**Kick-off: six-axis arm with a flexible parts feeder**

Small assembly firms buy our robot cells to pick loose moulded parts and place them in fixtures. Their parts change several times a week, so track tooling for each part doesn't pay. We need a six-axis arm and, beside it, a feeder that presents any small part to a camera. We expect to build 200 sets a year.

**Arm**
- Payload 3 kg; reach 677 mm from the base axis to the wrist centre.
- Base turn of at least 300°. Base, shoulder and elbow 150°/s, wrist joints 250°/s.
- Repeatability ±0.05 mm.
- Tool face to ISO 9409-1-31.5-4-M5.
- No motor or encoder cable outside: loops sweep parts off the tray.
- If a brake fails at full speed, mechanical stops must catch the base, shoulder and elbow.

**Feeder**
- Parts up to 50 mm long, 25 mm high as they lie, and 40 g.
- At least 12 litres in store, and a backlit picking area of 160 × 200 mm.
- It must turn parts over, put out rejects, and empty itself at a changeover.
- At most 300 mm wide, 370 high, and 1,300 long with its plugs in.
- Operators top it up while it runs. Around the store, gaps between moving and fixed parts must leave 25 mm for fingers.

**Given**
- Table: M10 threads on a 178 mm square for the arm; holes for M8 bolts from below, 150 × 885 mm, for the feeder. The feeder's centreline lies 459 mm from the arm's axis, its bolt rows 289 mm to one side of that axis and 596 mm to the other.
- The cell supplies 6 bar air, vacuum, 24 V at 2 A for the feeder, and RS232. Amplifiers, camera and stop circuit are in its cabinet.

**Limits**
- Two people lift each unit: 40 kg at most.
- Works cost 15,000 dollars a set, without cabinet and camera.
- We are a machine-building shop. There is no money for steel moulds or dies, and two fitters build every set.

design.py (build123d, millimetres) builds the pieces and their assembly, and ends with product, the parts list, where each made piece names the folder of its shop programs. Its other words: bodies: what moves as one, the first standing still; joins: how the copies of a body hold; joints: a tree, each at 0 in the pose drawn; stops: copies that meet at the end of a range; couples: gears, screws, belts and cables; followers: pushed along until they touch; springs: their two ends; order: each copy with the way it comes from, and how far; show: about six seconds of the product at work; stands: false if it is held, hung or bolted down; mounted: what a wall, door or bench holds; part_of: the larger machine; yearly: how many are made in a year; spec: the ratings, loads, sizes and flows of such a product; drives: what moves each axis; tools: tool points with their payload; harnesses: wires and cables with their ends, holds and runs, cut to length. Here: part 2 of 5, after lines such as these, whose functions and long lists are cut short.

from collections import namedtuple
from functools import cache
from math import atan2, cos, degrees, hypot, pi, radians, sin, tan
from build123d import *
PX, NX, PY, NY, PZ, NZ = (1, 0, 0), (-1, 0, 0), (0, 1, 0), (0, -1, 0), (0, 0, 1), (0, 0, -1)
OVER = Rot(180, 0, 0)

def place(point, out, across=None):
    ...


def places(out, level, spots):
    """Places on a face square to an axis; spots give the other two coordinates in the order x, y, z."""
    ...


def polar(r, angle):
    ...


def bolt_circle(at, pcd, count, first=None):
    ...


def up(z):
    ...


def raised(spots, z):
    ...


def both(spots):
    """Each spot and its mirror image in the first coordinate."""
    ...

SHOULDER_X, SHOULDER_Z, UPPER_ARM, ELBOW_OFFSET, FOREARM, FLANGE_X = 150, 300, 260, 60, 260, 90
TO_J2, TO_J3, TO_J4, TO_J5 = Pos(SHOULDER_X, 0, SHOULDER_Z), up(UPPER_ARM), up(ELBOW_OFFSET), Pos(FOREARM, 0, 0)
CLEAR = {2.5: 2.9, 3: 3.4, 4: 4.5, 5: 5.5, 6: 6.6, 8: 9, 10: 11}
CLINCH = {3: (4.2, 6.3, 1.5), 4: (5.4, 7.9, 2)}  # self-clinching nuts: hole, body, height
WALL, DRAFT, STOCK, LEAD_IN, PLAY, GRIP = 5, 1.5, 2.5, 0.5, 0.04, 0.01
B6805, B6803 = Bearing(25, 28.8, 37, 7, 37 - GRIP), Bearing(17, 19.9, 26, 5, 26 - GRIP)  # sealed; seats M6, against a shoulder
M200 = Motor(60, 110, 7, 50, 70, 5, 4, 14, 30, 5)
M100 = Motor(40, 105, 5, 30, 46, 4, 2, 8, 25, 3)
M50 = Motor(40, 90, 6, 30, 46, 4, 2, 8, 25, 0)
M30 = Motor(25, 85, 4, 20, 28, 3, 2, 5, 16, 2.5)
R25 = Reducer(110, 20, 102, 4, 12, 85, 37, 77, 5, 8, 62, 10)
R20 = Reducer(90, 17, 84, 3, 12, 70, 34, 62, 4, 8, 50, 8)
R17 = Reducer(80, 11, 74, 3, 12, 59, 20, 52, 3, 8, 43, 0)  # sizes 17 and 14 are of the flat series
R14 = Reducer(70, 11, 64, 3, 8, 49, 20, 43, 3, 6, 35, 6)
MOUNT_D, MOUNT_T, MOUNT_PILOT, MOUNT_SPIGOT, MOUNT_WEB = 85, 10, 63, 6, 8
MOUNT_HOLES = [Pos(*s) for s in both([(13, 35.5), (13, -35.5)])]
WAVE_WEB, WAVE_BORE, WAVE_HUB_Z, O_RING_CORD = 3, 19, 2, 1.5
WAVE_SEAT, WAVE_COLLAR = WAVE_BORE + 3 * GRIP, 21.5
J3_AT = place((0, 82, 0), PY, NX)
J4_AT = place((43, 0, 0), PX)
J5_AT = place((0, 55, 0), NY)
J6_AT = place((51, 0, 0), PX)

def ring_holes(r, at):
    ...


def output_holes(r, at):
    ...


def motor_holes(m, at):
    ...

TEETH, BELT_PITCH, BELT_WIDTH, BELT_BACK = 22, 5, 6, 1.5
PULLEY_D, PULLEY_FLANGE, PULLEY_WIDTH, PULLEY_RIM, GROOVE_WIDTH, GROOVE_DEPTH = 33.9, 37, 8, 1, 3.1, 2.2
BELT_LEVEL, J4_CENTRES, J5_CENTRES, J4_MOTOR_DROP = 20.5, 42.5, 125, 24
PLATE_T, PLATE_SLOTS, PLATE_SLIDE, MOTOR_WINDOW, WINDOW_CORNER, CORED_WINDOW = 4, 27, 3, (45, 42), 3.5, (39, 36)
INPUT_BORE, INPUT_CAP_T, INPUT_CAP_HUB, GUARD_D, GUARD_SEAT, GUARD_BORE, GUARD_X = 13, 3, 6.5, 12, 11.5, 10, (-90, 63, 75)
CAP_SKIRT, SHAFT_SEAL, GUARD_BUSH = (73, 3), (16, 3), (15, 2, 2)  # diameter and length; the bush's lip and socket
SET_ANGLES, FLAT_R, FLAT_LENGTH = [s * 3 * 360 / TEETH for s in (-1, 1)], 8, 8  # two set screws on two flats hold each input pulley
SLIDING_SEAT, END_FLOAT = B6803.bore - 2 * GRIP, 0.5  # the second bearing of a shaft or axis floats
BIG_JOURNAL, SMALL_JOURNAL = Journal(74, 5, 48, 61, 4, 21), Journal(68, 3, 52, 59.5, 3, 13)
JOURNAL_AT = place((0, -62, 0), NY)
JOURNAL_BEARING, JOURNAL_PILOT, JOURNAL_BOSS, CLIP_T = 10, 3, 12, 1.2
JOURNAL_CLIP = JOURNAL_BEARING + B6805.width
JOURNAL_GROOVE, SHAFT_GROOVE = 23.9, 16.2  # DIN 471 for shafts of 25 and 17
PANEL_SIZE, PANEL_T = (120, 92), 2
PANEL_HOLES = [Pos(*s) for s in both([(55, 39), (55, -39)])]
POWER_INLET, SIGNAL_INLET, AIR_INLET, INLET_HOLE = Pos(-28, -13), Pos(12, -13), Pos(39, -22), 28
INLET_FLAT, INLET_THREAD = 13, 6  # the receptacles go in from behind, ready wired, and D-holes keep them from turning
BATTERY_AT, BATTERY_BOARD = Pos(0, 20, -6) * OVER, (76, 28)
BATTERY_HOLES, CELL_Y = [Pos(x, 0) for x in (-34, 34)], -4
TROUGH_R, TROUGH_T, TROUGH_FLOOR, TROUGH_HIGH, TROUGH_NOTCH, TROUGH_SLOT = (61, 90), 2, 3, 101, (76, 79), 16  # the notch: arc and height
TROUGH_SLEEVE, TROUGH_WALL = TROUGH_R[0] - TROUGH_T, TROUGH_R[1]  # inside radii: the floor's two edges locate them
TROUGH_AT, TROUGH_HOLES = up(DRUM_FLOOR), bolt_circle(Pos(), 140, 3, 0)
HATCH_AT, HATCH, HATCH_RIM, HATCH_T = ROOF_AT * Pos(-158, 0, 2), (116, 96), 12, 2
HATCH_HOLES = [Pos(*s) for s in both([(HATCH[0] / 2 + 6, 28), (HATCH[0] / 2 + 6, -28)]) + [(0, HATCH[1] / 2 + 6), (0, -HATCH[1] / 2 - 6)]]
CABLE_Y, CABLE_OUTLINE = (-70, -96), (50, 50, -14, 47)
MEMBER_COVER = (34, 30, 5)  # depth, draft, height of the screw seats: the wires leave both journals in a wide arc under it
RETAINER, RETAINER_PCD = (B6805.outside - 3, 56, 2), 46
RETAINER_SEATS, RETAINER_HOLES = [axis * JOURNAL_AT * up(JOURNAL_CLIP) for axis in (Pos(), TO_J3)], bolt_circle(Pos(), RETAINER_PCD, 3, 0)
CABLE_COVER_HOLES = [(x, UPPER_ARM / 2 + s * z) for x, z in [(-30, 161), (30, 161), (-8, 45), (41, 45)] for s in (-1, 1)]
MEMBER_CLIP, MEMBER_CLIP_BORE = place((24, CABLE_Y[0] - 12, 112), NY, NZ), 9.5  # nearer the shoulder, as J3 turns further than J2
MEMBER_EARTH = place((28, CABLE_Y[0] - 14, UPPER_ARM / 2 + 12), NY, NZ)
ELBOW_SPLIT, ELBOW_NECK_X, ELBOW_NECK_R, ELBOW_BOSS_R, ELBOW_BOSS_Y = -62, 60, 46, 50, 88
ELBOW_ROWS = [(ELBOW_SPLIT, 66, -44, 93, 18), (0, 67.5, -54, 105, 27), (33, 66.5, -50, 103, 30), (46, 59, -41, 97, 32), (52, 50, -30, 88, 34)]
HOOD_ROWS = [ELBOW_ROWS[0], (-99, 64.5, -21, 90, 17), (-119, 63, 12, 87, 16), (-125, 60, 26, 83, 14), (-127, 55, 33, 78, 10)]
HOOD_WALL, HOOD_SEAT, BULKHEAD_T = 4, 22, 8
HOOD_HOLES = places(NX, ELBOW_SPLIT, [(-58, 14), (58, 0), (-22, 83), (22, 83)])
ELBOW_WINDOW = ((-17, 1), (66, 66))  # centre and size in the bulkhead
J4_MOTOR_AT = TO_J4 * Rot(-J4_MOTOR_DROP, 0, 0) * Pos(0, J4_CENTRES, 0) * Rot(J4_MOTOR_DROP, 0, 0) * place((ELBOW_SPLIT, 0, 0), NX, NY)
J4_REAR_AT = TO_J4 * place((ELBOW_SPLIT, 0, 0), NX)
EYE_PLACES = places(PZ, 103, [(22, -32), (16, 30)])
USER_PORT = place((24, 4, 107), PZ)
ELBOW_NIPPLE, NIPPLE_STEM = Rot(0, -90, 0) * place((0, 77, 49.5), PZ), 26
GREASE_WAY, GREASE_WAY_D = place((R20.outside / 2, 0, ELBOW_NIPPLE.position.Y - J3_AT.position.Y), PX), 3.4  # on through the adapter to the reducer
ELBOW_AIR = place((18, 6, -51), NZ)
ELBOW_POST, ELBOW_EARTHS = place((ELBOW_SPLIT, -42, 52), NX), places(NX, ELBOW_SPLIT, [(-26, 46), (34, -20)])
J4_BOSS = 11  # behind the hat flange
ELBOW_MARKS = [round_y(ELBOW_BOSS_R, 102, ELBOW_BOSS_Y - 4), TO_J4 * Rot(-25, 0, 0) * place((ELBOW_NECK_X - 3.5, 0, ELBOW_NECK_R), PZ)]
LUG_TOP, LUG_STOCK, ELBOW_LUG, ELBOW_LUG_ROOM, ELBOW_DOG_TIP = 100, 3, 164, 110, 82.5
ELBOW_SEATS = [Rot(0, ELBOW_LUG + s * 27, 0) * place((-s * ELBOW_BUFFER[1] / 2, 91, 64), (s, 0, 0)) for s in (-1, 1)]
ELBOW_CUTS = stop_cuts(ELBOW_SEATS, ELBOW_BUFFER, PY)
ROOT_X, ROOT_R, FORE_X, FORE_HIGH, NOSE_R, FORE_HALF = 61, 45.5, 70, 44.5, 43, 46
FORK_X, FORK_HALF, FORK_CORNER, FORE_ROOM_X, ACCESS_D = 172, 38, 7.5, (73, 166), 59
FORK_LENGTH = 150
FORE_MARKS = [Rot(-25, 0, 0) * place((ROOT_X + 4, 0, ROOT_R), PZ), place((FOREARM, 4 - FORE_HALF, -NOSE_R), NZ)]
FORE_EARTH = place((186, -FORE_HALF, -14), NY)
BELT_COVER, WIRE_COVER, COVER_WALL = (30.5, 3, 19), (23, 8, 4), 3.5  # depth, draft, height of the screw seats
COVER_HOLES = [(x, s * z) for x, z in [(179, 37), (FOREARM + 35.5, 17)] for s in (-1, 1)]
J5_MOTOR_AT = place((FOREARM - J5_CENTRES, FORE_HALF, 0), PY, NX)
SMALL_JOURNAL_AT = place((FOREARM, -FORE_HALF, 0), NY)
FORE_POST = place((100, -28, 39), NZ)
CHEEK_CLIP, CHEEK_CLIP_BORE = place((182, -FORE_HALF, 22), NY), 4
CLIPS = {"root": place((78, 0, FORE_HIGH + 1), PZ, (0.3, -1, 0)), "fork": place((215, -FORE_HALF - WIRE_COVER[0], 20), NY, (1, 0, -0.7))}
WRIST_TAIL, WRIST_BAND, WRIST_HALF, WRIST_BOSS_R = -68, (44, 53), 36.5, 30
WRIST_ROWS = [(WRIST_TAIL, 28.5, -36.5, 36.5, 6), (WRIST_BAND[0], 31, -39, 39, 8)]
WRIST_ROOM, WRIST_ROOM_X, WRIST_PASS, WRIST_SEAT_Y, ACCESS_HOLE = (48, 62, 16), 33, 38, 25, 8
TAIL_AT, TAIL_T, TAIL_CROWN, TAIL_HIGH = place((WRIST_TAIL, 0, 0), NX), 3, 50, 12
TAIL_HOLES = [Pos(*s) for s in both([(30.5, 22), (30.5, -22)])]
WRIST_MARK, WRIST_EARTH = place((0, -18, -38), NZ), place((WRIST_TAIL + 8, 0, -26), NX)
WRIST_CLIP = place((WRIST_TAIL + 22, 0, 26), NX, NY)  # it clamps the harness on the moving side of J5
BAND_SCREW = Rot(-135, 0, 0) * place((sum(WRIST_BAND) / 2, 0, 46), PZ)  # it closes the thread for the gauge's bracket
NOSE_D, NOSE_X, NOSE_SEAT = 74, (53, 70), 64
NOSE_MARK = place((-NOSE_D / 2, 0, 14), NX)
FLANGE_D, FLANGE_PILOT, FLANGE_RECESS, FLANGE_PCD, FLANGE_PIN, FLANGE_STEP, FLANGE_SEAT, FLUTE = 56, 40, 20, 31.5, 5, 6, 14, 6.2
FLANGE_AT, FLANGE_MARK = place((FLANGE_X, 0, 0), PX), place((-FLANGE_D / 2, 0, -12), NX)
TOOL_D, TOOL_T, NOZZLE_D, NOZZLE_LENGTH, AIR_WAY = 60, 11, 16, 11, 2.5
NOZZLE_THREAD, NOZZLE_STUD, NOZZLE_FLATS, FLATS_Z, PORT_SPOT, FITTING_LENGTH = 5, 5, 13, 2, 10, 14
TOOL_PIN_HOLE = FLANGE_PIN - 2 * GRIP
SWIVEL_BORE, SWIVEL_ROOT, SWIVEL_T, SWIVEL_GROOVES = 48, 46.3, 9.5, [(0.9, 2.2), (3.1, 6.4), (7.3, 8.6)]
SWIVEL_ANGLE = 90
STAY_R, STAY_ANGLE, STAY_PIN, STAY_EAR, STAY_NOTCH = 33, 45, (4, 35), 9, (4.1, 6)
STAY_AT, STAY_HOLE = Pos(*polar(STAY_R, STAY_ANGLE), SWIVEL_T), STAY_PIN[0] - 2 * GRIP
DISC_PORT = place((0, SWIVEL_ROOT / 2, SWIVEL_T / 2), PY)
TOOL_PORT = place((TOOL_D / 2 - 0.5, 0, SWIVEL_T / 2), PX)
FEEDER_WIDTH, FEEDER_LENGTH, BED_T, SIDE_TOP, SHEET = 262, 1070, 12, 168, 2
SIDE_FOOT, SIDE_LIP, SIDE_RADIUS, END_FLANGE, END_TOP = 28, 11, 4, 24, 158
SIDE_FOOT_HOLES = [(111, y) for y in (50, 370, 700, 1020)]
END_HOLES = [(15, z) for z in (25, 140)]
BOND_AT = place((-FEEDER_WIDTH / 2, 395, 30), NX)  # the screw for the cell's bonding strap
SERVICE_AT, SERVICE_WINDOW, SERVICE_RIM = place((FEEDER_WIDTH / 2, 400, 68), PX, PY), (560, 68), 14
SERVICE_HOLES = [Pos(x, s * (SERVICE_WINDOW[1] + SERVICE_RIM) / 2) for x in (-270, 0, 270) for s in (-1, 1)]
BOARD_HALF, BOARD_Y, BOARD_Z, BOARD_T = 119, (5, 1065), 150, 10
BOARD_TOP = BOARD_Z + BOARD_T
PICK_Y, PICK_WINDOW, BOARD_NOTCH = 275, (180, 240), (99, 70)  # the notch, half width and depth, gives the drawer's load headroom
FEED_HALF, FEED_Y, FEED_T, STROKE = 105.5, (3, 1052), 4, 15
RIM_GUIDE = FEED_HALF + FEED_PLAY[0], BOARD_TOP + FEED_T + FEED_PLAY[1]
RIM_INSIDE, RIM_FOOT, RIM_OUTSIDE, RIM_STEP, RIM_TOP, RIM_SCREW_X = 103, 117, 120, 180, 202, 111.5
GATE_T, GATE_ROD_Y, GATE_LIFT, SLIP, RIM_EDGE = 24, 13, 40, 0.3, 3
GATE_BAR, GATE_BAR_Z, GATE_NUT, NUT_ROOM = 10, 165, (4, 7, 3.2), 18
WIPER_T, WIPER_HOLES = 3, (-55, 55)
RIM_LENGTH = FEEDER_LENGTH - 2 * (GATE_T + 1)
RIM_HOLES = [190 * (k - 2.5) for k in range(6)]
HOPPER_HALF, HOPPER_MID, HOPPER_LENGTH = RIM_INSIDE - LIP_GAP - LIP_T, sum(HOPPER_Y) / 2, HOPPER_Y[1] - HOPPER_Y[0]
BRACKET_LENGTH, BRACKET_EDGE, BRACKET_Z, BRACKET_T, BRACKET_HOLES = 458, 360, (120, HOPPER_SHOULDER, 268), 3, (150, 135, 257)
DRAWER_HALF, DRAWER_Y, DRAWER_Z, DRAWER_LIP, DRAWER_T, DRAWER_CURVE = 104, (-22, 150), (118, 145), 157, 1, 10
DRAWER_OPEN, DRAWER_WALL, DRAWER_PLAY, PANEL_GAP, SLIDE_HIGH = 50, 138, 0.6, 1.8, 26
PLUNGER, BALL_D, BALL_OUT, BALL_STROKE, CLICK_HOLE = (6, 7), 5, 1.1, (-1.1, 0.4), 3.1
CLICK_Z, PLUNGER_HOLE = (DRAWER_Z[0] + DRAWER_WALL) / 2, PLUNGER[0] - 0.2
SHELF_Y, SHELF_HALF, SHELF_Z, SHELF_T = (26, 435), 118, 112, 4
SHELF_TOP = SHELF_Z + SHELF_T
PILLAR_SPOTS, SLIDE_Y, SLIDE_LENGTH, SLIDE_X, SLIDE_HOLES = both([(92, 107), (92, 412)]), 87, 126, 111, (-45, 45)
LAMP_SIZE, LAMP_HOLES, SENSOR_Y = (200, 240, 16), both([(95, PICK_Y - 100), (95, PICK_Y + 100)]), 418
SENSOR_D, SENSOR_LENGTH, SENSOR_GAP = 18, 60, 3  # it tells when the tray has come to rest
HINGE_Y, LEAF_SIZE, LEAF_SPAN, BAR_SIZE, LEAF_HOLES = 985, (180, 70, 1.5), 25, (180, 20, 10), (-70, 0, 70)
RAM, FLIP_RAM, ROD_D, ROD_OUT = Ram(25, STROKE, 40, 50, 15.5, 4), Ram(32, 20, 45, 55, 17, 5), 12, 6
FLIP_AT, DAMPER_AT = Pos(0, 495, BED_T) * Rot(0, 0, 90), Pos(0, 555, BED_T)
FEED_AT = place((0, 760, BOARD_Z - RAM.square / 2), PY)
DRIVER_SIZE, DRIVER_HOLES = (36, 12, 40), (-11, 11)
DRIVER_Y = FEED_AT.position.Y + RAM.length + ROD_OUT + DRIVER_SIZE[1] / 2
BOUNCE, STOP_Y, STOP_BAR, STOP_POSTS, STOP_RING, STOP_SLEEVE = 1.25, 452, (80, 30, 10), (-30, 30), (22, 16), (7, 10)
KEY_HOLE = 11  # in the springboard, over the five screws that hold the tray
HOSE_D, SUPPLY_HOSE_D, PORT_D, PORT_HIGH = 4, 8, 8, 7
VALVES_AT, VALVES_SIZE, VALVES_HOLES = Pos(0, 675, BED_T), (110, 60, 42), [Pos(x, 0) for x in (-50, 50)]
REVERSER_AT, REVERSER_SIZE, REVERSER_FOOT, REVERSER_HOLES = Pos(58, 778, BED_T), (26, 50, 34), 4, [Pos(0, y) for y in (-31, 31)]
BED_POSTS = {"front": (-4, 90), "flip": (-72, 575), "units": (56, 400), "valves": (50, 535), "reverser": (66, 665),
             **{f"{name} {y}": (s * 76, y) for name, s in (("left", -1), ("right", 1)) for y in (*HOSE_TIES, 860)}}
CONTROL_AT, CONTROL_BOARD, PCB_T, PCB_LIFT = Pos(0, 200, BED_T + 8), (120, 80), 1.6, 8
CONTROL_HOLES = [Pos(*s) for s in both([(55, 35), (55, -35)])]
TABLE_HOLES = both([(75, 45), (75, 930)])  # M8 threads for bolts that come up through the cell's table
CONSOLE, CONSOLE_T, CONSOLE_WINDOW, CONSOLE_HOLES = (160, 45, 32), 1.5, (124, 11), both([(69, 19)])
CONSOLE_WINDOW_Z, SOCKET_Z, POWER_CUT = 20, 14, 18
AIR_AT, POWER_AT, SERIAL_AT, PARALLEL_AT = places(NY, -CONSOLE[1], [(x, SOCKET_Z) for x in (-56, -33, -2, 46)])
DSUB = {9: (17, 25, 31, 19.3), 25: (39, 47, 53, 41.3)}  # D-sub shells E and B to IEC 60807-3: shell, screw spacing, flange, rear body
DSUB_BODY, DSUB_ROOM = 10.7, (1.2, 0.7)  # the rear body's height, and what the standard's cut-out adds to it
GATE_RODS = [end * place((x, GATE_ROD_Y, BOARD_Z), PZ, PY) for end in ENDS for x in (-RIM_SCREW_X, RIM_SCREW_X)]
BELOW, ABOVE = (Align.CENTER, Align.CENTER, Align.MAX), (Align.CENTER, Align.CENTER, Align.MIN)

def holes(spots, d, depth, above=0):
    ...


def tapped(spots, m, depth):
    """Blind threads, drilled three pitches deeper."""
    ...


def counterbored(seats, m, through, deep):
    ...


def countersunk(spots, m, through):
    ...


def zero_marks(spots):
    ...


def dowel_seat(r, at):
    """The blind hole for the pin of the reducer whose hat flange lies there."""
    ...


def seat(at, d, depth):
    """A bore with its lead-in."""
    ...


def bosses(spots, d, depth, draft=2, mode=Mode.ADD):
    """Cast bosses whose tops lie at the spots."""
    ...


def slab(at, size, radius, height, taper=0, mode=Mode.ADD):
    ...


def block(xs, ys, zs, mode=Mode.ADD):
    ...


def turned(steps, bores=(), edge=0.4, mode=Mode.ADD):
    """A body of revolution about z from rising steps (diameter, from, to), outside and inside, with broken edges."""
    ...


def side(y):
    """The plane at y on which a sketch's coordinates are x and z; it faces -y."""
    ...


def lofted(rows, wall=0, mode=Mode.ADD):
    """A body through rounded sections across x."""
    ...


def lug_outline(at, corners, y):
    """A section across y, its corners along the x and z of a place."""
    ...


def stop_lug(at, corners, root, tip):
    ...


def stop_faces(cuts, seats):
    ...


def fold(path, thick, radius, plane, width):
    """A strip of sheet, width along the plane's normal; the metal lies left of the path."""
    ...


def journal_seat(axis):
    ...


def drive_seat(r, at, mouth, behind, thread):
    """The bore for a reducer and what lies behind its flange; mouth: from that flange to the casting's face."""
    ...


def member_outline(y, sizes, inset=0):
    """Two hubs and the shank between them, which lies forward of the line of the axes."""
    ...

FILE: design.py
@cache
def cable_member_skin(stock=0):
    """A channel that opens outward; the wires run in it from shoulder to elbow."""
    inner, outer = CABLE_Y[0], CABLE_Y[1] - stock
    lean = (inner - CABLE_Y[1]) * tan(radians(DRAFT))
    flare = -stock * tan(radians(DRAFT))
    with BuildPart() as skin:
        loft([member_outline(outer, CABLE_OUTLINE, flare), member_outline(inner, CABLE_OUTLINE, lean)], ruled=True)
        fillet(skin.edges().group_by(Axis.Y)[-1], 3)
        with BuildPart(mode=Mode.SUBTRACT) as channel:
            slope = (inner - WALL - outer) * tan(radians(2))
            loft([member_outline(outer, CABLE_OUTLINE, WALL + 1 - slope), member_outline(inner - WALL, CABLE_OUTLINE, WALL + 1)], ruled=True)
            bosses(places(NY, CABLE_Y[1] - 4, CABLE_COVER_HOLES), 10, 30, mode=Mode.SUBTRACT)
            bosses(places(NY, inner - 9 - stock, [(0, 0), (0, UPPER_ARM)]), RETAINER[1] - 2 * stock * tan(radians(2)), 5 + stock, mode=Mode.SUBTRACT)
            bosses([MEMBER_CLIP, MEMBER_EARTH], 11, 10, mode=Mode.SUBTRACT)
    return skin.part


def make_cable_member():
    with BuildPart() as part:
        add(cable_member_skin())
        for mouth in RETAINER_SEATS:
            seat(mouth, B6805.seat, B6805.width)
            holes([mouth], B6805.outside - 4, 10)
            holes([mouth * h for h in RETAINER_HOLES], 3, 10)
        tapped(places(NY, CABLE_Y[1], CABLE_COVER_HOLES), 4, 9)
        holes([MEMBER_CLIP], 4, 13)
        tapped([MEMBER_EARTH], 4, 9)
    return part.part


@cache
def member_cover_skin(stock=0):
    depth, draft, _ = MEMBER_COVER
    rim, slope, wall = CABLE_Y[1], tan(radians(draft)), COVER_WALL / cos(radians(draft))
    with BuildPart() as skin:
        loft([member_outline(rim - y, CABLE_OUTLINE, y * slope) for y in (-stock, depth)], ruled=True)
        fillet(skin.edges().group_by(Axis.Y)[0], 8)
        with BuildPart(mode=Mode.SUBTRACT) as hollow:
            loft([member_outline(rim - y, CABLE_OUTLINE, wall + y * slope) for y in (-stock, depth - COVER_WALL)], ruled=True)
            fillet(hollow.edges().group_by(Axis.Y)[0], 8 - COVER_WALL)
            bosses(places(PY, rim + 3, CABLE_COVER_HOLES), 13, 24, mode=Mode.SUBTRACT)
    return skin.part


MEMBER_COVER_SEATS = places(NY, CABLE_Y[1] - MEMBER_COVER[2], CABLE_COVER_HOLES)


def make_member_cover():
    with BuildPart() as part:
        add(member_cover_skin())
        counterbored(MEMBER_COVER_SEATS, 4, MEMBER_COVER[2], MEMBER_COVER[0])
    return part.part


@cache
def elbow_skin():
    with BuildPart() as skin:
        lofted(ELBOW_ROWS)
        bosses([TO_J4 * place((ELBOW_NECK_X, 0, 0), PX)], 2 * ELBOW_NECK_R, ELBOW_NECK_X - 1, 1.1)
        bosses([TO_J4 * place((-24, 0, 0), NX)], 2 * ELBOW_NECK_R - 20, 25, 23.5)
        with BuildSketch(side(40)):
            with Locations((0, 11)):
                Ellipse(ELBOW_BOSS_R + 0.5, ELBOW_BOSS_R + 12)
        with BuildSketch(side(ELBOW_BOSS_Y)):
            with Locations(Rot(0, 0, 90)):
                Circle(ELBOW_BOSS_R)
        loft(ruled=True)
    return skin.part


@cache
def elbow_lug():
    """It carries J3's two buffers, under the drive boss"""
    at, corners, root = Rot(0, ELBOW_LUG, 0), [(-17, 45), (14, 34), (25, 74), (7, 78), (-7, 78), (-25, 74)], 80
    with BuildPart() as part:
        stop_lug(at, corners, root, LUG_TOP)
        loft([lug_outline(at, corners, root), Vertex(0, 42, -35)], ruled=True)
    return part.part


@cache
def elbow_room():
    """Room for the J3 and J4 motors, with two windows in the rear bulkhead"""
    rear, widest, shoulder, front = ELBOW_ROWS[:4]
    with BuildPart() as room:
        lofted([(rear[0] + BULKHEAD_T, *rear[1:]), widest, (shoulder[0] - 2, *shoulder[1:]), (front[0] - 2, *front[1:])], WALL)
        bosses([TO_J4 * J4_AT * up(-J4_BOSS) * OVER], R17.outside + 12, 20, mode=Mode.SUBTRACT)
        bosses([JOURNAL_AT * up(-JOURNAL_BOSS) * OVER], BIG_JOURNAL.flange + 6, 14, mode=Mode.SUBTRACT)
        bosses([h * up(-18) * OVER for h in HOOD_HOLES], 12, 12, mode=Mode.SUBTRACT)
        bosses([h * up(-10) * OVER for h in EYE_PLACES], 12, 8, mode=Mode.SUBTRACT)
        with Locations(place((0, 52, 0), PY)):
            Cylinder(32, 42, align=ABOVE)
        with Locations(TO_J4 * place((20, 0, 0), PX)):
            Cylinder(22, 46, align=ABOVE)
        slab(J4_MOTOR_AT * up(6), CORED_WINDOW, 3, -18)
        slab(place((ELBOW_SPLIT - 6, *ELBOW_WINDOW[0]), NX), ELBOW_WINDOW[1], 22, -18)
    return room.part


def plate_holes(at):
    return [at * Pos(0, s * PLATE_SLOTS) for s in (-1, 1)]


def make_elbow_housing():
    with BuildPart() as part:
        add([elbow_skin(), elbow_lug()])
        add(elbow_room(), mode=Mode.SUBTRACT)
        drive_seat(R20, J3_AT, ELBOW_BOSS_Y - J3_AT.position.Y, R20.adapter, 7)
        drive_seat(R17, TO_J4 * J4_AT, ELBOW_NECK_X - J4_AT.position.X, INPUT_CAP_T, J4_BOSS - INPUT_CAP_T)
        slab(J4_MOTOR_AT, MOTOR_WINDOW, WINDOW_CORNER, -BULKHEAD_T, mode=Mode.SUBTRACT)
        journal_seat(Pos())
        seat(J4_REAR_AT, B6803.seat, B6803.width)
        holes([J4_REAR_AT], B6803.outside - 3, BULKHEAD_T + 1)
        tapped(HOOD_HOLES, 4, 10)
        holes(plate_holes(J4_MOTOR_AT) + [ELBOW_POST, *ELBOW_EARTHS], 4, BULKHEAD_T + 0.5)
        holes(EYE_PLACES, 5, 11)
        holes([USER_PORT, ELBOW_AIR, *EYE_PLACES], 13, 0, 4)
        holes([USER_PORT], 8, 10)
        holes([ELBOW_AIR], 5, 8)
        holes([ELBOW_NIPPLE], 9, 0, 6)
        holes([ELBOW_NIPPLE], 6, 5)
        zero_marks(ELBOW_MARKS)
        holes([place((0, ELBOW_BOSS_Y, 0), PY)], ELBOW_LUG_ROOM, 0, 15)  # the lug passes round the drive member's hub
        stop_faces(ELBOW_CUTS, ELBOW_SEATS)
    return part.part


@cache
def elbow_cover_skin():
    with BuildPart() as skin:
        lofted(HOOD_ROWS)
        with BuildPart(mode=Mode.SUBTRACT):
            lofted([HOOD_ROWS[0], *[(x + 3, *rest) for x, *rest in HOOD_ROWS[1:4]]], HOOD_WALL)
            bosses(raised(HOOD_HOLES, 1), 13, 62, mode=Mode.SUBTRACT)
    return skin.part


def make_elbow_cover():
    with BuildPart() as part:
        add(elbow_cover_skin())
        counterbored(raised(HOOD_HOLES, HOOD_SEAT), 4, HOOD_SEAT, 50)
    return part.part


def forearm_outline(y, inset=0):
    with BuildSketch(side(y)) as outline:
        rear, nose = FORE_X + inset, NOSE_R - inset
        lean = degrees(atan2(FORE_HIGH - NOSE_R, FOREARM - FORE_X))
        dx, dz = polar(nose, 90 - lean)
        high = dz + (FOREARM + dx - rear) * tan(radians(lean))
        with BuildLine():
            Polyline((FOREARM + dx, dz), (rear, high), (rear, -high), (FOREARM + dx, -dz))
            ThreePointArc((FOREARM + dx, -dz), (FOREARM + nose, 0), (FOREARM + dx, dz))
        make_face()
        fillet(outline.vertices().group_by(Axis.X)[0], 14 - inset)
    return outline.sketch.face()


@cache
def forearm_skin():
    with BuildPart() as skin:
        extrude(forearm_outline(0), FORE_HALF, both=True)
        with Locations(place((ROOT_X, 0, 0), PX)):
            Cylinder(ROOT_R, FORE_X - ROOT_X - 1, align=ABOVE)
        with BuildPart():  # the round root runs out into the flat faces
            with Locations(place((FORE_X - 1, 0, 0), PX)):
                Cone(ROOT_R, ROOT_R - 4, 70, align=ABOVE)
            block((ROOT_X, FORK_X), (2 - FORE_HALF, FORE_HALF - 2), (-50, 50), Mode.INTERSECT)
    return skin.part


@cache
def forearm_room(stock=0):
    """The fork's gap, and the motor's room with its windows."""
    length, middle = FORE_ROOM_X[1] - FORE_ROOM_X[0], sum(FORE_ROOM_X) / 2
    with BuildPart() as room:
        slab(place((middle, FORK_HALF, 0), NY), (length, 78), 10, 92)
        slab(J5_MOTOR_AT * up(8), CORED_WINDOW, 3, -20)
        slab(Pos(FORK_X + FORK_LENGTH / 2 + stock, 0, -55), (FORK_LENGTH, 2 * (FORK_HALF - stock)), FORK_CORNER, 110)
        with Locations(place((FORK_X + 6, 0, 0), NX)):  # way in for a driver 250 long
            Cylinder(ACCESS_D / 2, 16, align=ABOVE)
    return room.part


J4_OUTPUT_SEATS = output_holes(R17, place((FORE_ROOM_X[0], 0, 0), PX))


def make_forearm():
    with BuildPart() as part:
        add(forearm_skin())
        add(forearm_room(), mode=Mode.SUBTRACT)
        root = place((ROOT_X, 0, 0), NX)
        seat(root, R17.output, J4_AT.position.X + R17.length - ROOT_X)
        holes([root], GUARD_SEAT, 13)
        holes(J4_OUTPUT_SEATS, CLEAR[R17.screw], 12)
        dowel_seat(R17, J4_AT)
        slab(J5_MOTOR_AT, MOTOR_WINDOW, WINDOW_CORNER, FORK_HALF - FORE_HALF, mode=Mode.SUBTRACT)
        cheek = place((FOREARM, FORE_HALF, 0), PY)
        seat(cheek, R14.outside, FORE_HALF - J5_AT.position.Y + R14.ring)
        holes([cheek], R14.output + 5, 9)
        holes(ring_holes(R14, cheek), R14.ring_screw, 9)
        seat(SMALL_JOURNAL_AT, SMALL_JOURNAL.pilot, 9)
        holes(bolt_circle(SMALL_JOURNAL_AT, SMALL_JOURNAL.pcd, 4), SMALL_JOURNAL.screw, 9)
        holes(places(PY, FORE_HALF, COVER_HOLES) + places(NY, -FORE_HALF, COVER_HOLES) + [CHEEK_CLIP], 3, 9)
        holes([CLIPS["root"]], 3, 12)
        holes(plate_holes(J5_MOTOR_AT) + [FORE_POST, FORE_EARTH], 4, 9)
        zero_marks(FORE_MARKS)
    return part.part


@cache
def side_cover_skin(sizes, stock=0):
    """A shallow cup on the plane y = 0 that rises toward -y."""
    depth, draft, _ = sizes
    slope = tan(radians(draft))
    with BuildPart() as skin:
        loft([forearm_outline(stock, -stock * slope), forearm_outline(-depth, depth * slope)], ruled=True)
        fillet(skin.edges().group_by(Axis.Y)[0], 8)
        with BuildPart(mode=Mode.SUBTRACT) as hollow:
            deep = depth - COVER_WALL
            loft([forearm_outline(stock, COVER_WALL - stock * slope), forearm_outline(-deep, COVER_WALL + deep * slope)], ruled=True)
            fillet(hollow.edges().group_by(Axis.Y)[0], 8 - COVER_WALL)
            bosses(places(PY, 3, COVER_HOLES), 12, depth + 3, mode=Mode.SUBTRACT)
    return skin.part


def side_cover(sizes):
    add(side_cover_skin(sizes))
    counterbored(places(NY, -sizes[2], COVER_HOLES), 3, sizes[2], sizes[0])


BELT_COVER_RECESS, WIRE_COVER_RECESS = (CAP_SKIRT[0] + 0.6, 16), (SMALL_JOURNAL.flange + 1.5, 3.5)
COVER_CLIP = Pos(0, FORE_HALF) * CLIPS["fork"]


def make_belt_cover():
    with BuildPart() as part:
        side_cover(BELT_COVER)
        holes([place((FOREARM, 0, 0), PY)], *BELT_COVER_RECESS)
    return part.part


def make_wire_cover():
    with BuildPart() as part:
        side_cover(WIRE_COVER)
        holes([place((FOREARM, 0, 0), PY)], *WIRE_COVER_RECESS)
        holes([COVER_CLIP], 3, COVER_WALL)
    return part.part

@cache
def wrist_skin():
    with BuildPart() as skin:
        lofted(WRIST_ROWS)
        lofted([(WRIST_BAND[0], WRIST_HALF + 0.7, -39.5, 39.5, 20), (WRIST_BAND[1], WRIST_HALF + 0.5, -39.3, 39.3, 20)])
        with BuildSketch(side(0)):
            with BuildLine():
                Polyline(polar(WRIST_BOSS_R, -92), (WRIST_BAND[0], -WRIST_BOSS_R - 1.6), (WRIST_BAND[0], WRIST_BOSS_R + 1.6), polar(WRIST_BOSS_R, 92))
                CenterArc((0, 0), WRIST_BOSS_R, 92, 176)
            make_face()
        extrude(amount=WRIST_HALF + 1, both=True)
        block((WRIST_TAIL - 1, WRIST_BAND[1] + 1), (-WRIST_HALF, WRIST_HALF), (-50, 50), Mode.INTERSECT)
    return skin.part


@cache
def wrist_room():
    with BuildPart() as room:
        slab(place((WRIST_ROOM_X, 0, 0), NX, PY), WRIST_ROOM[:2], WRIST_ROOM[2], WRIST_ROOM_X - WRIST_TAIL + 5)
        with Locations(place((WRIST_ROOM_X, 0, 0), PX)):
            Cylinder(WRIST_PASS / 2, 25, align=ABOVE)
        slab(WRIST_EARTH * Pos(-5, 0), (20, 10), 4, -14, mode=Mode.SUBTRACT)
        slab(WRIST_CLIP * Pos(0, 5), (10, 20), 4, -12, mode=Mode.SUBTRACT)
    return room.part


J5_OUTPUT_SEATS = output_holes(R14, place((0, WRIST_SEAT_Y, 0), NY))
WRIST_FAR_AT = place((0, -WRIST_HALF, 0), NY)


def make_wrist_body():
    with BuildPart() as part:
        add(wrist_skin())
        add(wrist_room(), mode=Mode.SUBTRACT)
        drive_seat(R14, J6_AT, WRIST_BAND[1] - J6_AT.position.X, R14.adapter, 7)
        output = J5_AT * up(R14.length) * OVER
        seat(place((0, WRIST_HALF, 0), PY), R14.output, WRIST_HALF - output.position.Y)
        for mouth, relief in ((output, 6), (WRIST_FAR_AT, 14)):
            seat(mouth, B6803.seat, B6803.width)
            holes([mouth], B6803.outside - 3, relief)
        holes(J5_OUTPUT_SEATS, CLEAR[R14.screw], 11)
        holes(J5_OUTPUT_SEATS, ACCESS_HOLE, 0, 65)
        tapped([TAIL_AT * h for h in TAIL_HOLES], 3, 7)
        tapped([WRIST_EARTH], 4, 9)
        tapped([WRIST_CLIP], 3, 7)
        tapped([BAND_SCREW], 4, 5)
        dowel_seat(R14, J5_AT)
        zero_marks([WRIST_MARK])
    return part.part


# ================================================================ the arm's turned, milled and cut pieces
def make_tail_cap():
    _, half, low, high, radius = WRIST_ROWS[0]
    with BuildPart() as part:
        slab(Pos(), (high - low, 2 * half), radius, TAIL_T)
        slab(Pos(), (TAIL_CROWN, TAIL_CROWN), 10, TAIL_HIGH)
        chamfer(part.edges().group_by(Axis.Z)[-1], 2)
        slab(Pos(), (TAIL_CROWN - 6, TAIL_CROWN - 6), 7, TAIL_HIGH - 3, mode=Mode.SUBTRACT)
        holes(raised(TAIL_HOLES, TAIL_T), CLEAR[3], TAIL_T)
    return part.part


def make_hatch():
    with BuildPart() as part:
        slab(Pos(), [v + 2 * HATCH_RIM for v in HATCH], 24, HATCH_T)
        holes(raised(HATCH_HOLES, HATCH_T), CLEAR[4], HATCH_T)
    return part.part


def make_bearing_retainer():
    with BuildPart() as part:
        add(make_ring(*RETAINER, 0))
        holes(RETAINER_HOLES, CLEAR[3], 0, RETAINER[2])
    return part.part


def make_trough_floor():
    inner, outer = TROUGH_R
    with BuildPart() as part:
        add(make_ring(2 * inner, 2 * outer, TROUGH_FLOOR, 0))
        block((-outer, 0), (-TROUGH_SLOT / 2, TROUGH_SLOT / 2), (0, TROUGH_FLOOR), Mode.SUBTRACT)
        countersunk(raised(TROUGH_HOLES, TROUGH_FLOOR), 3, TROUGH_FLOOR)
    return part.part


def trough_band(radius):
    """A rolled ring, welded at the rear above its notch."""
    arc, high = TROUGH_NOTCH
    with BuildPart() as part:
        add(make_ring(2 * radius, 2 * (radius + TROUGH_T), TROUGH_HIGH, 0))
        with BuildSketch():
            Polygon((0, 0), *[polar(2 * radius, 180 + s * arc / 2) for s in (-1, 1)], align=None)
        extrude(amount=high, mode=Mode.SUBTRACT)
    return part.part


def make_trough_wall():
    return trough_band(TROUGH_WALL)


def make_trough_sleeve():
    return trough_band(TROUGH_SLEEVE)


def d_shape(spots, d, flat, height, mode=Mode.ADD):
    """A round with one flat, that far from its middle."""
    with BuildSketch(*map(Plane, spots)) as outline:
        Circle(d / 2)
        with Locations((0, flat + d / 2)):
            Rectangle(d, d, mode=Mode.SUBTRACT)
    extrude(outline.sketch, height, mode=mode)


def make_connector_plate():
    with BuildPart() as part:
        slab(Pos(), PANEL_SIZE, 4, PANEL_T)
        holes(PANEL_HOLES, CLEAR[4], 0, PANEL_T)
        d_shape([POWER_INLET, SIGNAL_INLET], INLET_HOLE + 0.4, INLET_FLAT + 0.2, PANEL_T, Mode.SUBTRACT)
        holes([AIR_INLET], 10.4, 0, PANEL_T)
        holes([Pos(0, BATTERY_AT.position.Y) * h for h in BATTERY_HOLES], 4.2, 0, PANEL_T)
    return part.part


def motor_adapter(r, m):
    """Carries the motor behind a reducer's hat flange; it shares the bore that is gauged for the reducer (H6/h5), which centres the shaft within 0.015"""
    with BuildPart() as part:
        turned([(r.outside - GRIP, -r.adapter, 0)], [(m.pilot, -r.adapter, 0)])
        holes(ring_holes(r, Pos()), CLEAR[r.ring_screw], r.adapter)
        holes(motor_holes(m, Pos()), m.screw, r.adapter)
    return part.part


def make_motor_mount():
    """Its spigot centres J1's motor in the turret's web, whose bore lets the wave generator pass"""
    with BuildPart() as part:
        turned([(MOUNT_PILOT - GRIP, -MOUNT_SPIGOT, 0), (MOUNT_D, 0, MOUNT_T)], [(M200.pilot, -MOUNT_SPIGOT, MOUNT_T)])
        holes(raised(MOUNT_HOLES, MOUNT_T), CLEAR[4], MOUNT_T)
        holes(motor_holes(M200, up(MOUNT_T)), M200.screw, MOUNT_T)
    return part.part


def make_adapter_25():
    return motor_adapter(R25, M200)


def make_adapter_20():
    with BuildPart() as part:
        add(motor_adapter(R20, M100))
        holes([GREASE_WAY], GREASE_WAY_D, R20.outside / 2)
    return part.part


def make_adapter_14():
    return motor_adapter(R14, M30)


def make_arm_journal():
    j, seat_d = BIG_JOURNAL, B6805.bore + GRIP
    with BuildPart() as part:
        turned([(j.pilot - PLAY, -JOURNAL_PILOT, 0), (j.flange, 0, j.thick), (B6805.race - 0.6, j.thick, JOURNAL_BEARING), (seat_d, JOURNAL_BEARING, JOURNAL_CLIP + 3)],
               [(j.bore, -JOURNAL_PILOT, JOURNAL_CLIP + 3)])
        turned([(30, JOURNAL_CLIP, JOURNAL_CLIP + CLIP_T + 0.1)], [(JOURNAL_GROOVE, JOURNAL_CLIP, JOURNAL_CLIP + CLIP_T + 0.1)], 0, Mode.SUBTRACT)  # DIN 471 groove
        countersunk(bolt_circle(up(j.thick), j.pcd, 4), j.screw, j.thick)
    return part.part


def make_wrist_journal():
    j, gap = SMALL_JOURNAL, FORE_HALF - WRIST_HALF
    with BuildPart() as part:
        turned([(SLIDING_SEAT, -gap - B6803.width, END_FLOAT - gap), (B6803.race - 0.4, END_FLOAT - gap, -4), (j.pilot - PLAY, -4, 0), (j.flange, 0, j.thick)],
               [(j.bore, -gap - B6803.width, -1), (40, -1, j.thick)])
        countersunk(bolt_circle(up(j.thick), j.pcd, 4), j.screw, j.thick)
    return part.part


def input_cap(r, rim, recess=()):
    with BuildPart() as part:
        turned([(34, -INPUT_CAP_HUB, -INPUT_CAP_T), rim], [(B6803.outside - 3, -INPUT_CAP_HUB, -B6803.width), (B6803.seat, -B6803.width, 0), *recess])
        holes(ring_holes(r, Pos()), CLEAR[r.ring_screw], INPUT_CAP_T)
    return part.part


def make_input_cap():
    """Centred by the bore of the elbow housing."""
    return input_cap(R17, (R17.outside - 2 * GRIP, -INPUT_CAP_T, 0))


def make_bend_cap():
    """Centred by its skirt on the reducer's rim."""
    outside, length = CAP_SKIRT
    return input_cap(R14, (outside, -INPUT_CAP_T, length), [(R14.outside + GRIP, 0, length)])


J4_REAR = ELBOW_SPLIT - J4_AT.position.X
J5_BELT = J5_AT.position.Y - FORE_HALF - BELT_LEVEL
ROLL_ENDS, BEND_ENDS = (J4_REAR - BELT_LEVEL - 4.5, R17.length - END_FLOAT), (J5_BELT - 4.5, R14.length + B6803.width)
ROLL_GROOVE, SEAL_Z = (J4_REAR - END_FLOAT - 1.1, J4_REAR - END_FLOAT), ROLL_ENDS[1] - SHAFT_SEAL[1]


def input_shaft(rear, front, bores):
    """rear, front: the steps behind the fixed bearing and beyond the collar, against which the wave generator is pressed."""
    end = rear[0][1]
    turned([*rear, (B6803.bore + GRIP, -6, 0), (B6803.race - 0.4, 0, 0.6), (WAVE_COLLAR, 0.6, WAVE_HUB_Z), *front], bores)
    with Locations(*[Rot(0, 0, angle) * Pos(FLAT_R + 1, 0, end) for angle in SET_ANGLES]):
        Box(2, B6803.bore / 2, FLAT_LENGTH, align=ABOVE, mode=Mode.SUBTRACT)


def make_roll_shaft():
    rear, front = ROLL_ENDS
    with BuildPart() as part:
        input_shaft([(B6803.bore - PLAY, rear, J4_REAR), (SLIDING_SEAT, J4_REAR, -6)], [(WAVE_SEAT, WAVE_HUB_Z, front)],
                    [(INPUT_BORE, rear, SEAL_Z), (SHAFT_SEAL[0], SEAL_Z, front)])
        turned([(20, *ROLL_GROOVE)], [(SHAFT_GROOVE, *ROLL_GROOVE)], 0, Mode.SUBTRACT)  # DIN 471 groove
    return part.part


def make_bend_shaft():
    (rear, front), shoulder = BEND_ENDS, R14.length - END_FLOAT
    with BuildPart() as part:
        input_shaft([(B6803.bore - PLAY, rear, -6)], [(WAVE_SEAT, WAVE_HUB_Z, shoulder), (SLIDING_SEAT, shoulder, front)], [(INPUT_BORE, rear, front)])
    return part.part


def make_guard_tube():
    with BuildPart() as part:
        turned([(GUARD_D, *GUARD_X[:2]), (GUARD_SEAT + 4 * GRIP, *GUARD_X[1:])], [(GUARD_BORE, *GUARD_X[::2])], 0.25)
    return part.part


TEETH_WIDTH = PULLEY_WIDTH - PULLEY_RIM
GROOVE_R = PULLEY_D / 2 - GROOVE_DEPTH + GROOVE_WIDTH / 2


def pulley(bore, set_angles):
    """The teeth are centred on z = 0 with one flange below; the two pulleys of a belt face opposite ways."""
    low, high = -TEETH_WIDTH / 2, TEETH_WIDTH / 2
    with BuildPart() as part:
        turned([(PULLEY_FLANGE, low - PULLEY_RIM, low), (PULLEY_D, low, high)], [(bore, low - PULLEY_RIM, high)], 0.3)
        with BuildSketch(Plane.XY.offset(low)):
            with PolarLocations(GROOVE_R + 2, TEETH):
                SlotCenterToCenter(4, GROOVE_WIDTH)
        extrude(amount=TEETH_WIDTH, mode=Mode.SUBTRACT)
        holes([Rot(0, 0, angle) * place((PULLEY_D / 2, 0, 0), PX) for angle in set_angles], 3, PULLEY_D / 2)
    return part.part


def make_motor_pulley():
    return pulley(M50.shaft, [0])


def make_input_pulley():
    return pulley(B6803.bore, SET_ANGLES)


def make_motor_plate():
    half, ear = M50.square / 2, PLATE_SLOTS + 7
    with BuildPart() as part:
        with BuildSketch() as outline:
            Polygon((half, -half), (half, half), (8, ear), (-8, ear), (-half, half), (-half, -half), (-8, -ear), (8, -ear), align=None)
            fillet(outline.vertices(), 4)
            Circle(M50.pilot / 2 + 0.15, mode=Mode.SUBTRACT)
            with Locations(*plate_holes(Pos())):
                SlotCenterToCenter(PLATE_SLIDE, CLEAR[4], mode=Mode.SUBTRACT)
        extrude(amount=PLATE_T)
        holes(motor_holes(M50, up(PLATE_T)), M50.screw, PLATE_T)
    return part.part


def make_nose_cap():
    low, high, screws = (x - J6_AT.position.X for x in (*NOSE_X, NOSE_SEAT))
    with BuildPart() as part:
        turned([(NOSE_D, low + 0.3, high)], [(R14.outside + PLAY, low + 0.3, R14.ring), (FLANGE_D - 5, R14.ring, high - 2), (FLANGE_D + 0.6, high - 2, high)])
        holes(ring_holes(R14, up(screws)), CLEAR[3], screws - R14.ring)
        holes(ring_holes(R14, up(screws)), 6, 0, high)
        with BuildSketch(Plane.XY.offset(high)):
            with PolarLocations(STAY_R + 5, 1, SWIVEL_ANGLE + STAY_ANGLE):
                SlotCenterToCenter(10, STAY_NOTCH[0])
        extrude(amount=-STAY_NOTCH[1], mode=Mode.SUBTRACT)
        zero_marks([NOSE_MARK])
    return part.part


FLANGE_BACK = J6_AT.position.X + R14.length - FLANGE_X


def make_tool_flange():
    with BuildPart() as part:
        turned([(FLANGE_D, FLANGE_BACK - 2, -FLANGE_STEP), (FLANGE_PILOT - 0.02, -FLANGE_STEP, 0)],
               [(R14.output, FLANGE_BACK - 2, FLANGE_BACK), (0, FLANGE_BACK, -6), (FLANGE_RECESS, -6, 0)])
        with BuildSketch(Plane.XY.offset(-FLANGE_SEAT)):  # the screws lie in open flutes, between six posts
            with PolarLocations(R14.pcd / 2 + 5, R14.screws, 30):
                SlotCenterToCenter(10, FLUTE)
        extrude(amount=FLANGE_SEAT, mode=Mode.SUBTRACT)
        holes(output_holes(R14, up(-FLANGE_SEAT)), CLEAR[3], 6)
        tapped(bolt_circle(Pos(), FLANGE_PCD, 4), 5, 9)
        holes([Pos(FLANGE_PCD / 2, 0)], FLANGE_PIN, 7)
        dowel_seat(R14, up(FLANGE_BACK - R14.length))
        zero_marks([FLANGE_MARK])
    return part.part


def make_tool_disc():
    """It turns in the swivel ring, which feeds the vacuum to a groove between two O-rings."""
    with BuildPart() as part:
        turned([(FLANGE_RECESS - PLAY, -5, 0), (SWIVEL_BORE - 2 * PLAY, 0, SWIVEL_T + 0.1), (SWIVEL_BORE + 6, SWIVEL_T + 0.1, TOOL_T)])
        for span in SWIVEL_GROOVES:
            turned([(TOOL_D, *span)], [(SWIVEL_ROOT, *span)], 0, Mode.SUBTRACT)
        counterbored(bolt_circle(up(3), FLANGE_PCD, 4), 5, 3, TOOL_T)
        holes([Pos(FLANGE_PCD / 2, 0, TOOL_T)], TOOL_PIN_HOLE, TOOL_T)
        tapped([up(TOOL_T)], NOZZLE_THREAD, NOZZLE_STUD + 1.5)
        holes([DISC_PORT], AIR_WAY, SWIVEL_ROOT / 2 - 1, 1)
    return part.part


@cache
def swivel_outline():
    with BuildSketch(mode=Mode.PRIVATE) as outline:
        with PolarLocations(STAY_R, 1, STAY_ANGLE):
            Circle(STAY_EAR / 2)
        Circle(TOOL_D / 2)
        fillet([v for v in outline.vertices() if v.Y > 1 and abs(hypot(v.X, v.Y) - TOOL_D / 2) < GRIP], 6)
    return outline.sketch


def make_swivel_ring():
    back = 0.2 - FLANGE_STEP
    with BuildPart() as part:
        extrude(swivel_outline(), SWIVEL_T)
        holes([up(SWIVEL_T)], SWIVEL_BORE + 2, SWIVEL_T)
        turned([(SWIVEL_BORE + 5, back, SWIVEL_T)], [(SWIVEL_BORE, back, SWIVEL_T)])
        holes([STAY_AT], STAY_HOLE, SWIVEL_T)
        holes([TOOL_PORT], PORT_SPOT, 0, 3)
        holes([TOOL_PORT], 5, 7)
    return part.part


def make_nozzle():
    with BuildPart() as part:
        with BuildSketch(Plane.XZ):
            r, bore, stud = NOZZLE_D / 2, AIR_WAY / 2, NOZZLE_THREAD / 2
            Polygon((bore, -NOZZLE_STUD), (stud - 0.5, -NOZZLE_STUD), (stud, 0.5 - NOZZLE_STUD), (stud, 0), (r, 0), (r, 4.5),
                    (2.5, NOZZLE_LENGTH - 2), (2.5, NOZZLE_LENGTH + 2), (bore, NOZZLE_LENGTH + 2), align=None)
        revolve(axis=Axis.Z)
        for s in (-1, 1):  # spanner flats
            block((-r, r), (s * NOZZLE_FLATS / 2, s * NOZZLE_D), (FLATS_Z, NOZZLE_LENGTH), Mode.SUBTRACT)
    return part.part


# ================================================================ the feeder's pieces
BLOCK_Y, BAR_Y = HINGE_Y + LEAF_SPAN, HINGE_Y - LEAF_SPAN
BLOCK_SEATS = places(NZ, 6.5, [(x, BLOCK_Y) for x in LEAF_HOLES])
STOP_SPOTS = [(x, STOP_Y) for x in STOP_POSTS]
CYLINDER_SIDE = [place((s * RAM.holes, RAM.square / 2, RAM.length / 2 + 4 * s), PY) for s in (-1, 1)]


def cylinder_feet(ram, frame=Pos()):
    return [frame * Pos(s * ram.holes, s * ram.holes) for s in (-1, 1)]


def cylinder_ports(ram):
    return [place((0, ram.square / 2 + PORT_HIGH, z), PY) for z in (6.5, 15.5 + ram.stroke)]


def plan(spots):
    return [(p.position.X, p.position.Y) for p in spots]


BED_THREADS = {8: TABLE_HOLES, 6: STOP_SPOTS, 5: both(SIDE_FOOT_HOLES) + PILLAR_SPOTS + plan(cylinder_feet(FLIP_RAM, FLIP_AT)),
               4: plan(cylinder_feet(RAM, DAMPER_AT) + [VALVES_AT * h for h in VALVES_HOLES] + [REVERSER_AT * h for h in REVERSER_HOLES]) + list(BED_POSTS.values()),
               3: plan(CONTROL_AT * h for h in CONTROL_HOLES)}
BOARD_THREADS = {8: plan(GATE_RODS), 6: [(x, BAR_Y) for x in LEAF_HOLES] + [(0, STOP_Y)], 4: plan(FEED_AT * h for h in CYLINDER_SIDE)}


def make_bed():
    with BuildPart() as part:
        slab(Pos(0, FEEDER_LENGTH / 2), (FEEDER_WIDTH + 4, FEEDER_LENGTH), 8, BED_T)
        for m, spots in BED_THREADS.items():
            holes(places(PZ, BED_T, spots), m, BED_T)
        counterbored(BLOCK_SEATS, 6, BED_T, 7)
    return part.part


def side_panel():
    x = FEEDER_WIDTH / 2
    with BuildPart() as part:
        fold([(x - SIDE_FOOT, BED_T), (x, BED_T), (x, SIDE_TOP), (x - SIDE_LIP, SIDE_TOP)], SHEET, [SHEET, SIDE_RADIUS], side(FEEDER_LENGTH), FEEDER_LENGTH)
        holes(places(PZ, BED_T + SHEET, SIDE_FOOT_HOLES), CLEAR[5], SHEET)
        holes(places(PX, x, [(y, z) for e, z in END_HOLES for y in (e, FEEDER_LENGTH - e)]), CLEAR[4], SHEET)
        holes(places(PX, x, [(HOPPER_MID + s * BRACKET_HOLES[0], BRACKET_HOLES[1]) for s in (-1, 1)]), CLINCH[4][0], SHEET)
    return part.part


def make_right_panel():
    with BuildPart() as part:
        add(side_panel())
        slab(SERVICE_AT, SERVICE_WINDOW, 10, -SHEET, mode=Mode.SUBTRACT)
        holes([SERVICE_AT * h for h in SERVICE_HOLES], CLINCH[4][0], SHEET)
    return part.part


def make_service_cover():
    with BuildPart() as part:
        slab(Pos(), [v + 2 * SERVICE_RIM for v in SERVICE_WINDOW], 8, SHEET)
        holes(SERVICE_HOLES, CLEAR[4], 0, SHEET)
    return part.part


def make_left_panel():
    with BuildPart() as part:
        add(side_panel().mirror(Plane.YZ))
        holes([BOND_AT], CLINCH[4][0], SHEET)
    return part.part


def end_panel():
    x, low, high = FEEDER_WIDTH / 2 - SHEET, BED_T + 5, BOARD_Z - 2
    fold([(-x, END_FLANGE), (-x, 0), (x, 0), (x, END_FLANGE)], SHEET, SHEET, Plane.XY.offset(low), high - low)
    with BuildSketch(side(SHEET)) as face:
        flat, ear = x - 2 * SHEET, RIM_OUTSIDE - 1
        foot = FEEDER_WIDTH / 2 - SIDE_FOOT - SLIP
        half = [(foot, BED_T), (foot, BED_T + SHEET + SLIP), (flat - 2, BED_T + SHEET + SLIP), (flat - 2, low), (flat, low), (flat, high), (flat - 2, high), (flat - 2, high + 2), (x - 0.3, high + 2),
                (x - 0.3, SIDE_TOP - SHEET - 0.3), (ear, SIDE_TOP - SHEET - 0.3), (ear, END_TOP)]
        Polygon(*half, *[(-a, b) for a, b in half[::-1]], align=None)
        fillet([v for v in face.vertices().group_by(Axis.Y)[-1] if abs(v.X) > ear + 1], SIDE_RADIUS)
    extrude(face.sketch, SHEET, dir=NY)
    holes(places(PX, x, END_HOLES) + places(NX, -x, END_HOLES), CLINCH[4][0], SHEET)


def make_rear_panel():
    with BuildPart() as part:
        end_panel()
    return part.part


def make_front_panel():
    with BuildPart() as part:
        end_panel()
        opening = (2 * (DRAWER_HALF + PANEL_GAP), DRAWER_WALL - DRAWER_Z[0] + 2 * PANEL_GAP)
        slab(place((0, 0, CLICK_Z), PY), opening, 0.5, SHEET, mode=Mode.SUBTRACT)
        block((-BOARD_NOTCH[0], BOARD_NOTCH[0]), (0, SHEET), (DRAWER_WALL, END_TOP), Mode.SUBTRACT)  # open to the top behind the drawer's lip
        slab(place((0, 0, CONSOLE_WINDOW_Z), PY), CONSOLE_WINDOW, 4, SHEET, mode=Mode.SUBTRACT)
        holes(places(NY, 0, CONSOLE_HOLES), CLEAR[3], SHEET)
    return part.part


def dsub_screws(at, pins):
    return [at * Pos(s * DSUB[pins][1] / 2, 0) for s in (-1, 1)]


def make_connector_box():
    (width, depth, high), t = CONSOLE, CONSOLE_T
    half, corner = width / 2, 2 * t + 0.5
    with BuildPart() as part:
        fold([(half, 1), (half, high), (-half, high), (-half, 1)], t, t, side(-corner), depth - 2 * corner)
        fold([(0, 1), (0, high), (-depth, high), (-depth, 1)], t, t, Plane.YZ.offset(corner - half), width - 2 * corner)
        for s in (-1, 1):  # the end flanges close the corners
            block((s * half, s * (half - t)), (-depth, 0), (1, high - corner))
            for y in (-depth, -t):
                block((s * (half - corner), s * (half - t - 0.6)), (y, y + t), (1, high - corner))
        holes([AIR_AT], 14.4, t)
        slab(POWER_AT, (POWER_CUT + 0.3, POWER_CUT + 0.3), 1, -t, mode=Mode.SUBTRACT)
        for at, pins in ((SERIAL_AT, 9), (PARALLEL_AT, 25)):
            slab(at, (DSUB[pins][3] + DSUB_ROOM[0], DSUB_BODY + DSUB_ROOM[1]), 2, -t, mode=Mode.SUBTRACT)
            slab(at, (DSUB[pins][1] + 3.2, 3.2), 1.5, -t, mode=Mode.SUBTRACT)
        slab(place((0, 0, CONSOLE_WINDOW_Z), NY), CONSOLE_WINDOW, 4, t, mode=Mode.SUBTRACT)
        holes(places(PY, 0, CONSOLE_HOLES), CLINCH[3][0], t)
    return part.part


def make_drawer():
    (front, back), (low, high), t = DRAWER_Y, DRAWER_Z, DRAWER_T
    corner = 2 * t + 0.5
    with BuildPart() as part:
        fold([(-DRAWER_HALF, DRAWER_WALL), (-DRAWER_HALF, low), (DRAWER_HALF, low), (DRAWER_HALF, DRAWER_WALL)], t, t, side(back - corner), back - front - 2 * corner)
        for s in (-1, 1):
            block((s * DRAWER_HALF, s * (DRAWER_HALF - t)), (front + corner, -0.5), (DRAWER_WALL, high))
        fold([(0, DRAWER_LIP), (front, DRAWER_LIP), (front, low), (back, low), (back, DRAWER_WALL)], t, [DRAWER_CURVE, t, t],
             Plane.YZ.offset(corner - DRAWER_HALF), 2 * (DRAWER_HALF - corner))
        holes(places(PX, DRAWER_HALF, [(SLIDE_Y + y, CLICK_Z) for y in (0, DRAWER_OPEN)]), CLICK_HOLE, 2 * DRAWER_HALF)
    return part.part


PLUNGER_AT = place((DRAWER_HALF + DRAWER_PLAY, 0, CLICK_Z), NX)


def make_drawer_slide():
    with BuildPart() as part:
        block((DRAWER_HALF - 8, SHELF_HALF - 1), (-SLIDE_LENGTH / 2, SLIDE_LENGTH / 2), (SHELF_TOP, SHELF_TOP + SLIDE_HIGH))
        block((0, DRAWER_HALF + DRAWER_PLAY), (-SLIDE_LENGTH, SLIDE_LENGTH), (DRAWER_Z[0], DRAWER_WALL + DRAWER_PLAY), Mode.SUBTRACT)
        holes([PLUNGER_AT], PLUNGER_HOLE, PLUNGER[1])
        holes(places(PZ, SHELF_TOP + SLIDE_HIGH, [(SLIDE_X, y) for y in SLIDE_HOLES]), CLEAR[4], SLIDE_HIGH)
    return part.part

SLIDE_PLACES = [Pos(0, SLIDE_Y) * Rot(0, 0, a) for a in (0, 180)]
SLIDE_SPOTS = both([(SLIDE_X, SLIDE_Y + y) for y in SLIDE_HOLES])


def make_shelf():
    with BuildPart() as part:
        slab(Pos(0, sum(SHELF_Y) / 2, SHELF_Z), (2 * SHELF_HALF, SHELF_Y[1] - SHELF_Y[0]), 5, SHELF_T)
        slab(Pos(0, PICK_Y, SHELF_Z), (160, 210), 10, SHELF_T, mode=Mode.SUBTRACT)
        countersunk(places(PZ, SHELF_TOP, PILLAR_SPOTS), 5, SHELF_T)
        holes(places(PZ, SHELF_TOP, LAMP_HOLES + SLIDE_SPOTS), 4, SHELF_T)
        holes([Pos(0, SENSOR_Y, SHELF_TOP)], SENSOR_D + 0.4, SHELF_T)
    return part.part


RIM_PLACES = [Pos(0, FEEDER_LENGTH / 2) * Rot(0, 0, a) for a in (0, 180)]
RIM_SEATS = places(NZ, BOARD_Z, both([(RIM_SCREW_X, FEEDER_LENGTH / 2 + y) for y in RIM_HOLES]))
KEY_HOLES = places(NZ, BOARD_Z, plan(BLOCK_SEATS) + STOP_SPOTS)


def make_springboard():
    with BuildPart() as part:
        slab(Pos(0, sum(BOARD_Y) / 2, BOARD_Z), (2 * BOARD_HALF, BOARD_Y[1] - BOARD_Y[0]), 3, BOARD_T)
        slab(Pos(0, PICK_Y, BOARD_Z), PICK_WINDOW, 10, BOARD_T, mode=Mode.SUBTRACT)
        slab(Pos(0, DRIVER_Y + STROKE / 2, BOARD_Z), (DRIVER_SIZE[0] + 14, DRIVER_SIZE[1] + STROKE + 2), 6, BOARD_T, mode=Mode.SUBTRACT)
        slab(up(BOARD_Z), [2 * v for v in BOARD_NOTCH], 10, BOARD_T, mode=Mode.SUBTRACT)
        holes(RIM_SEATS, CLEAR[4], BOARD_T)
        holes(KEY_HOLES, KEY_HOLE, BOARD_T)
        for m, spots in BOARD_THREADS.items():
            holes(places(NZ, BOARD_Z, spots), m, BOARD_T)
    return part.part


DRIVER_SEATS = places(PZ, BOARD_TOP + FEED_T, [(x, DRIVER_Y) for x in DRIVER_HOLES])


def make_feed_sheet():
    with BuildPart() as part:
        slab(Pos(0, sum(FEED_Y) / 2, BOARD_TOP), (2 * FEED_HALF, FEED_Y[1] - FEED_Y[0]), 3, FEED_T)
        countersunk(DRIVER_SEATS, 4, FEED_T)
    return part.part


def make_feed_driver():
    with BuildPart() as part:
        Box(*DRIVER_SIZE, align=BELOW)
        tapped([Pos(x, 0) for x in DRIVER_HOLES], 4, 10)
        holes([place((0, DRIVER_SIZE[1] / 2, FEED_AT.position.Z - BOARD_TOP), PY)], CLEAR[6], DRIVER_SIZE[1])
    return part.part


def make_rim():
    groove, lip = RIM_GUIDE
    with BuildPart() as part:
        with BuildSketch(side(0)) as section:
            Polygon((groove, BOARD_TOP), (RIM_FOOT, BOARD_TOP), (RIM_FOOT, RIM_STEP), (RIM_OUTSIDE, RIM_STEP), (RIM_OUTSIDE, RIM_TOP),
                    (RIM_INSIDE, RIM_TOP), (RIM_INSIDE, lip), (groove, lip), align=None)
            fillet(section.vertices().group_by(Axis.Y)[-1], RIM_EDGE)
        extrude(amount=RIM_LENGTH / 2, both=True)
        tapped(places(NZ, BOARD_TOP, [(RIM_SCREW_X, y) for y in RIM_HOLES]), 4, 12)
    return part.part


GATE_Z, GATE_FOOT, GATE_CORNER = BOARD_TOP + FEED_T + SLIP, (2 * RIM_FOOT, GATE_T - 2 * WIPER_T), 2
GATE_BAR_TOP = GATE_BAR_Z + GATE_BAR
WIPER_SEATS = places(PY, GATE_T, [(x, GATE_BAR_Z + GATE_BAR / 2) for x in WIPER_HOLES])
BAR_THREADS, ROD_HOLES = raised(WIPER_SEATS, GATE_ROD_Y + GATE_BAR / 2 - GATE_T), places(PZ, GATE_BAR_TOP, both([(RIM_SCREW_X, GATE_ROD_Y)]))
GATE_GROOVE = (GATE_ROD_Y - GATE_BAR / 2 - SLIP, GATE_ROD_Y + GATE_BAR / 2)
NUT_POCKETS, NUT_POCKET = places(NZ, GATE_BAR_TOP, both([(RIM_FOOT, sum(GATE_GROOVE) / 2)])), (2 * NUT_ROOM, GATE_BAR + SLIP)
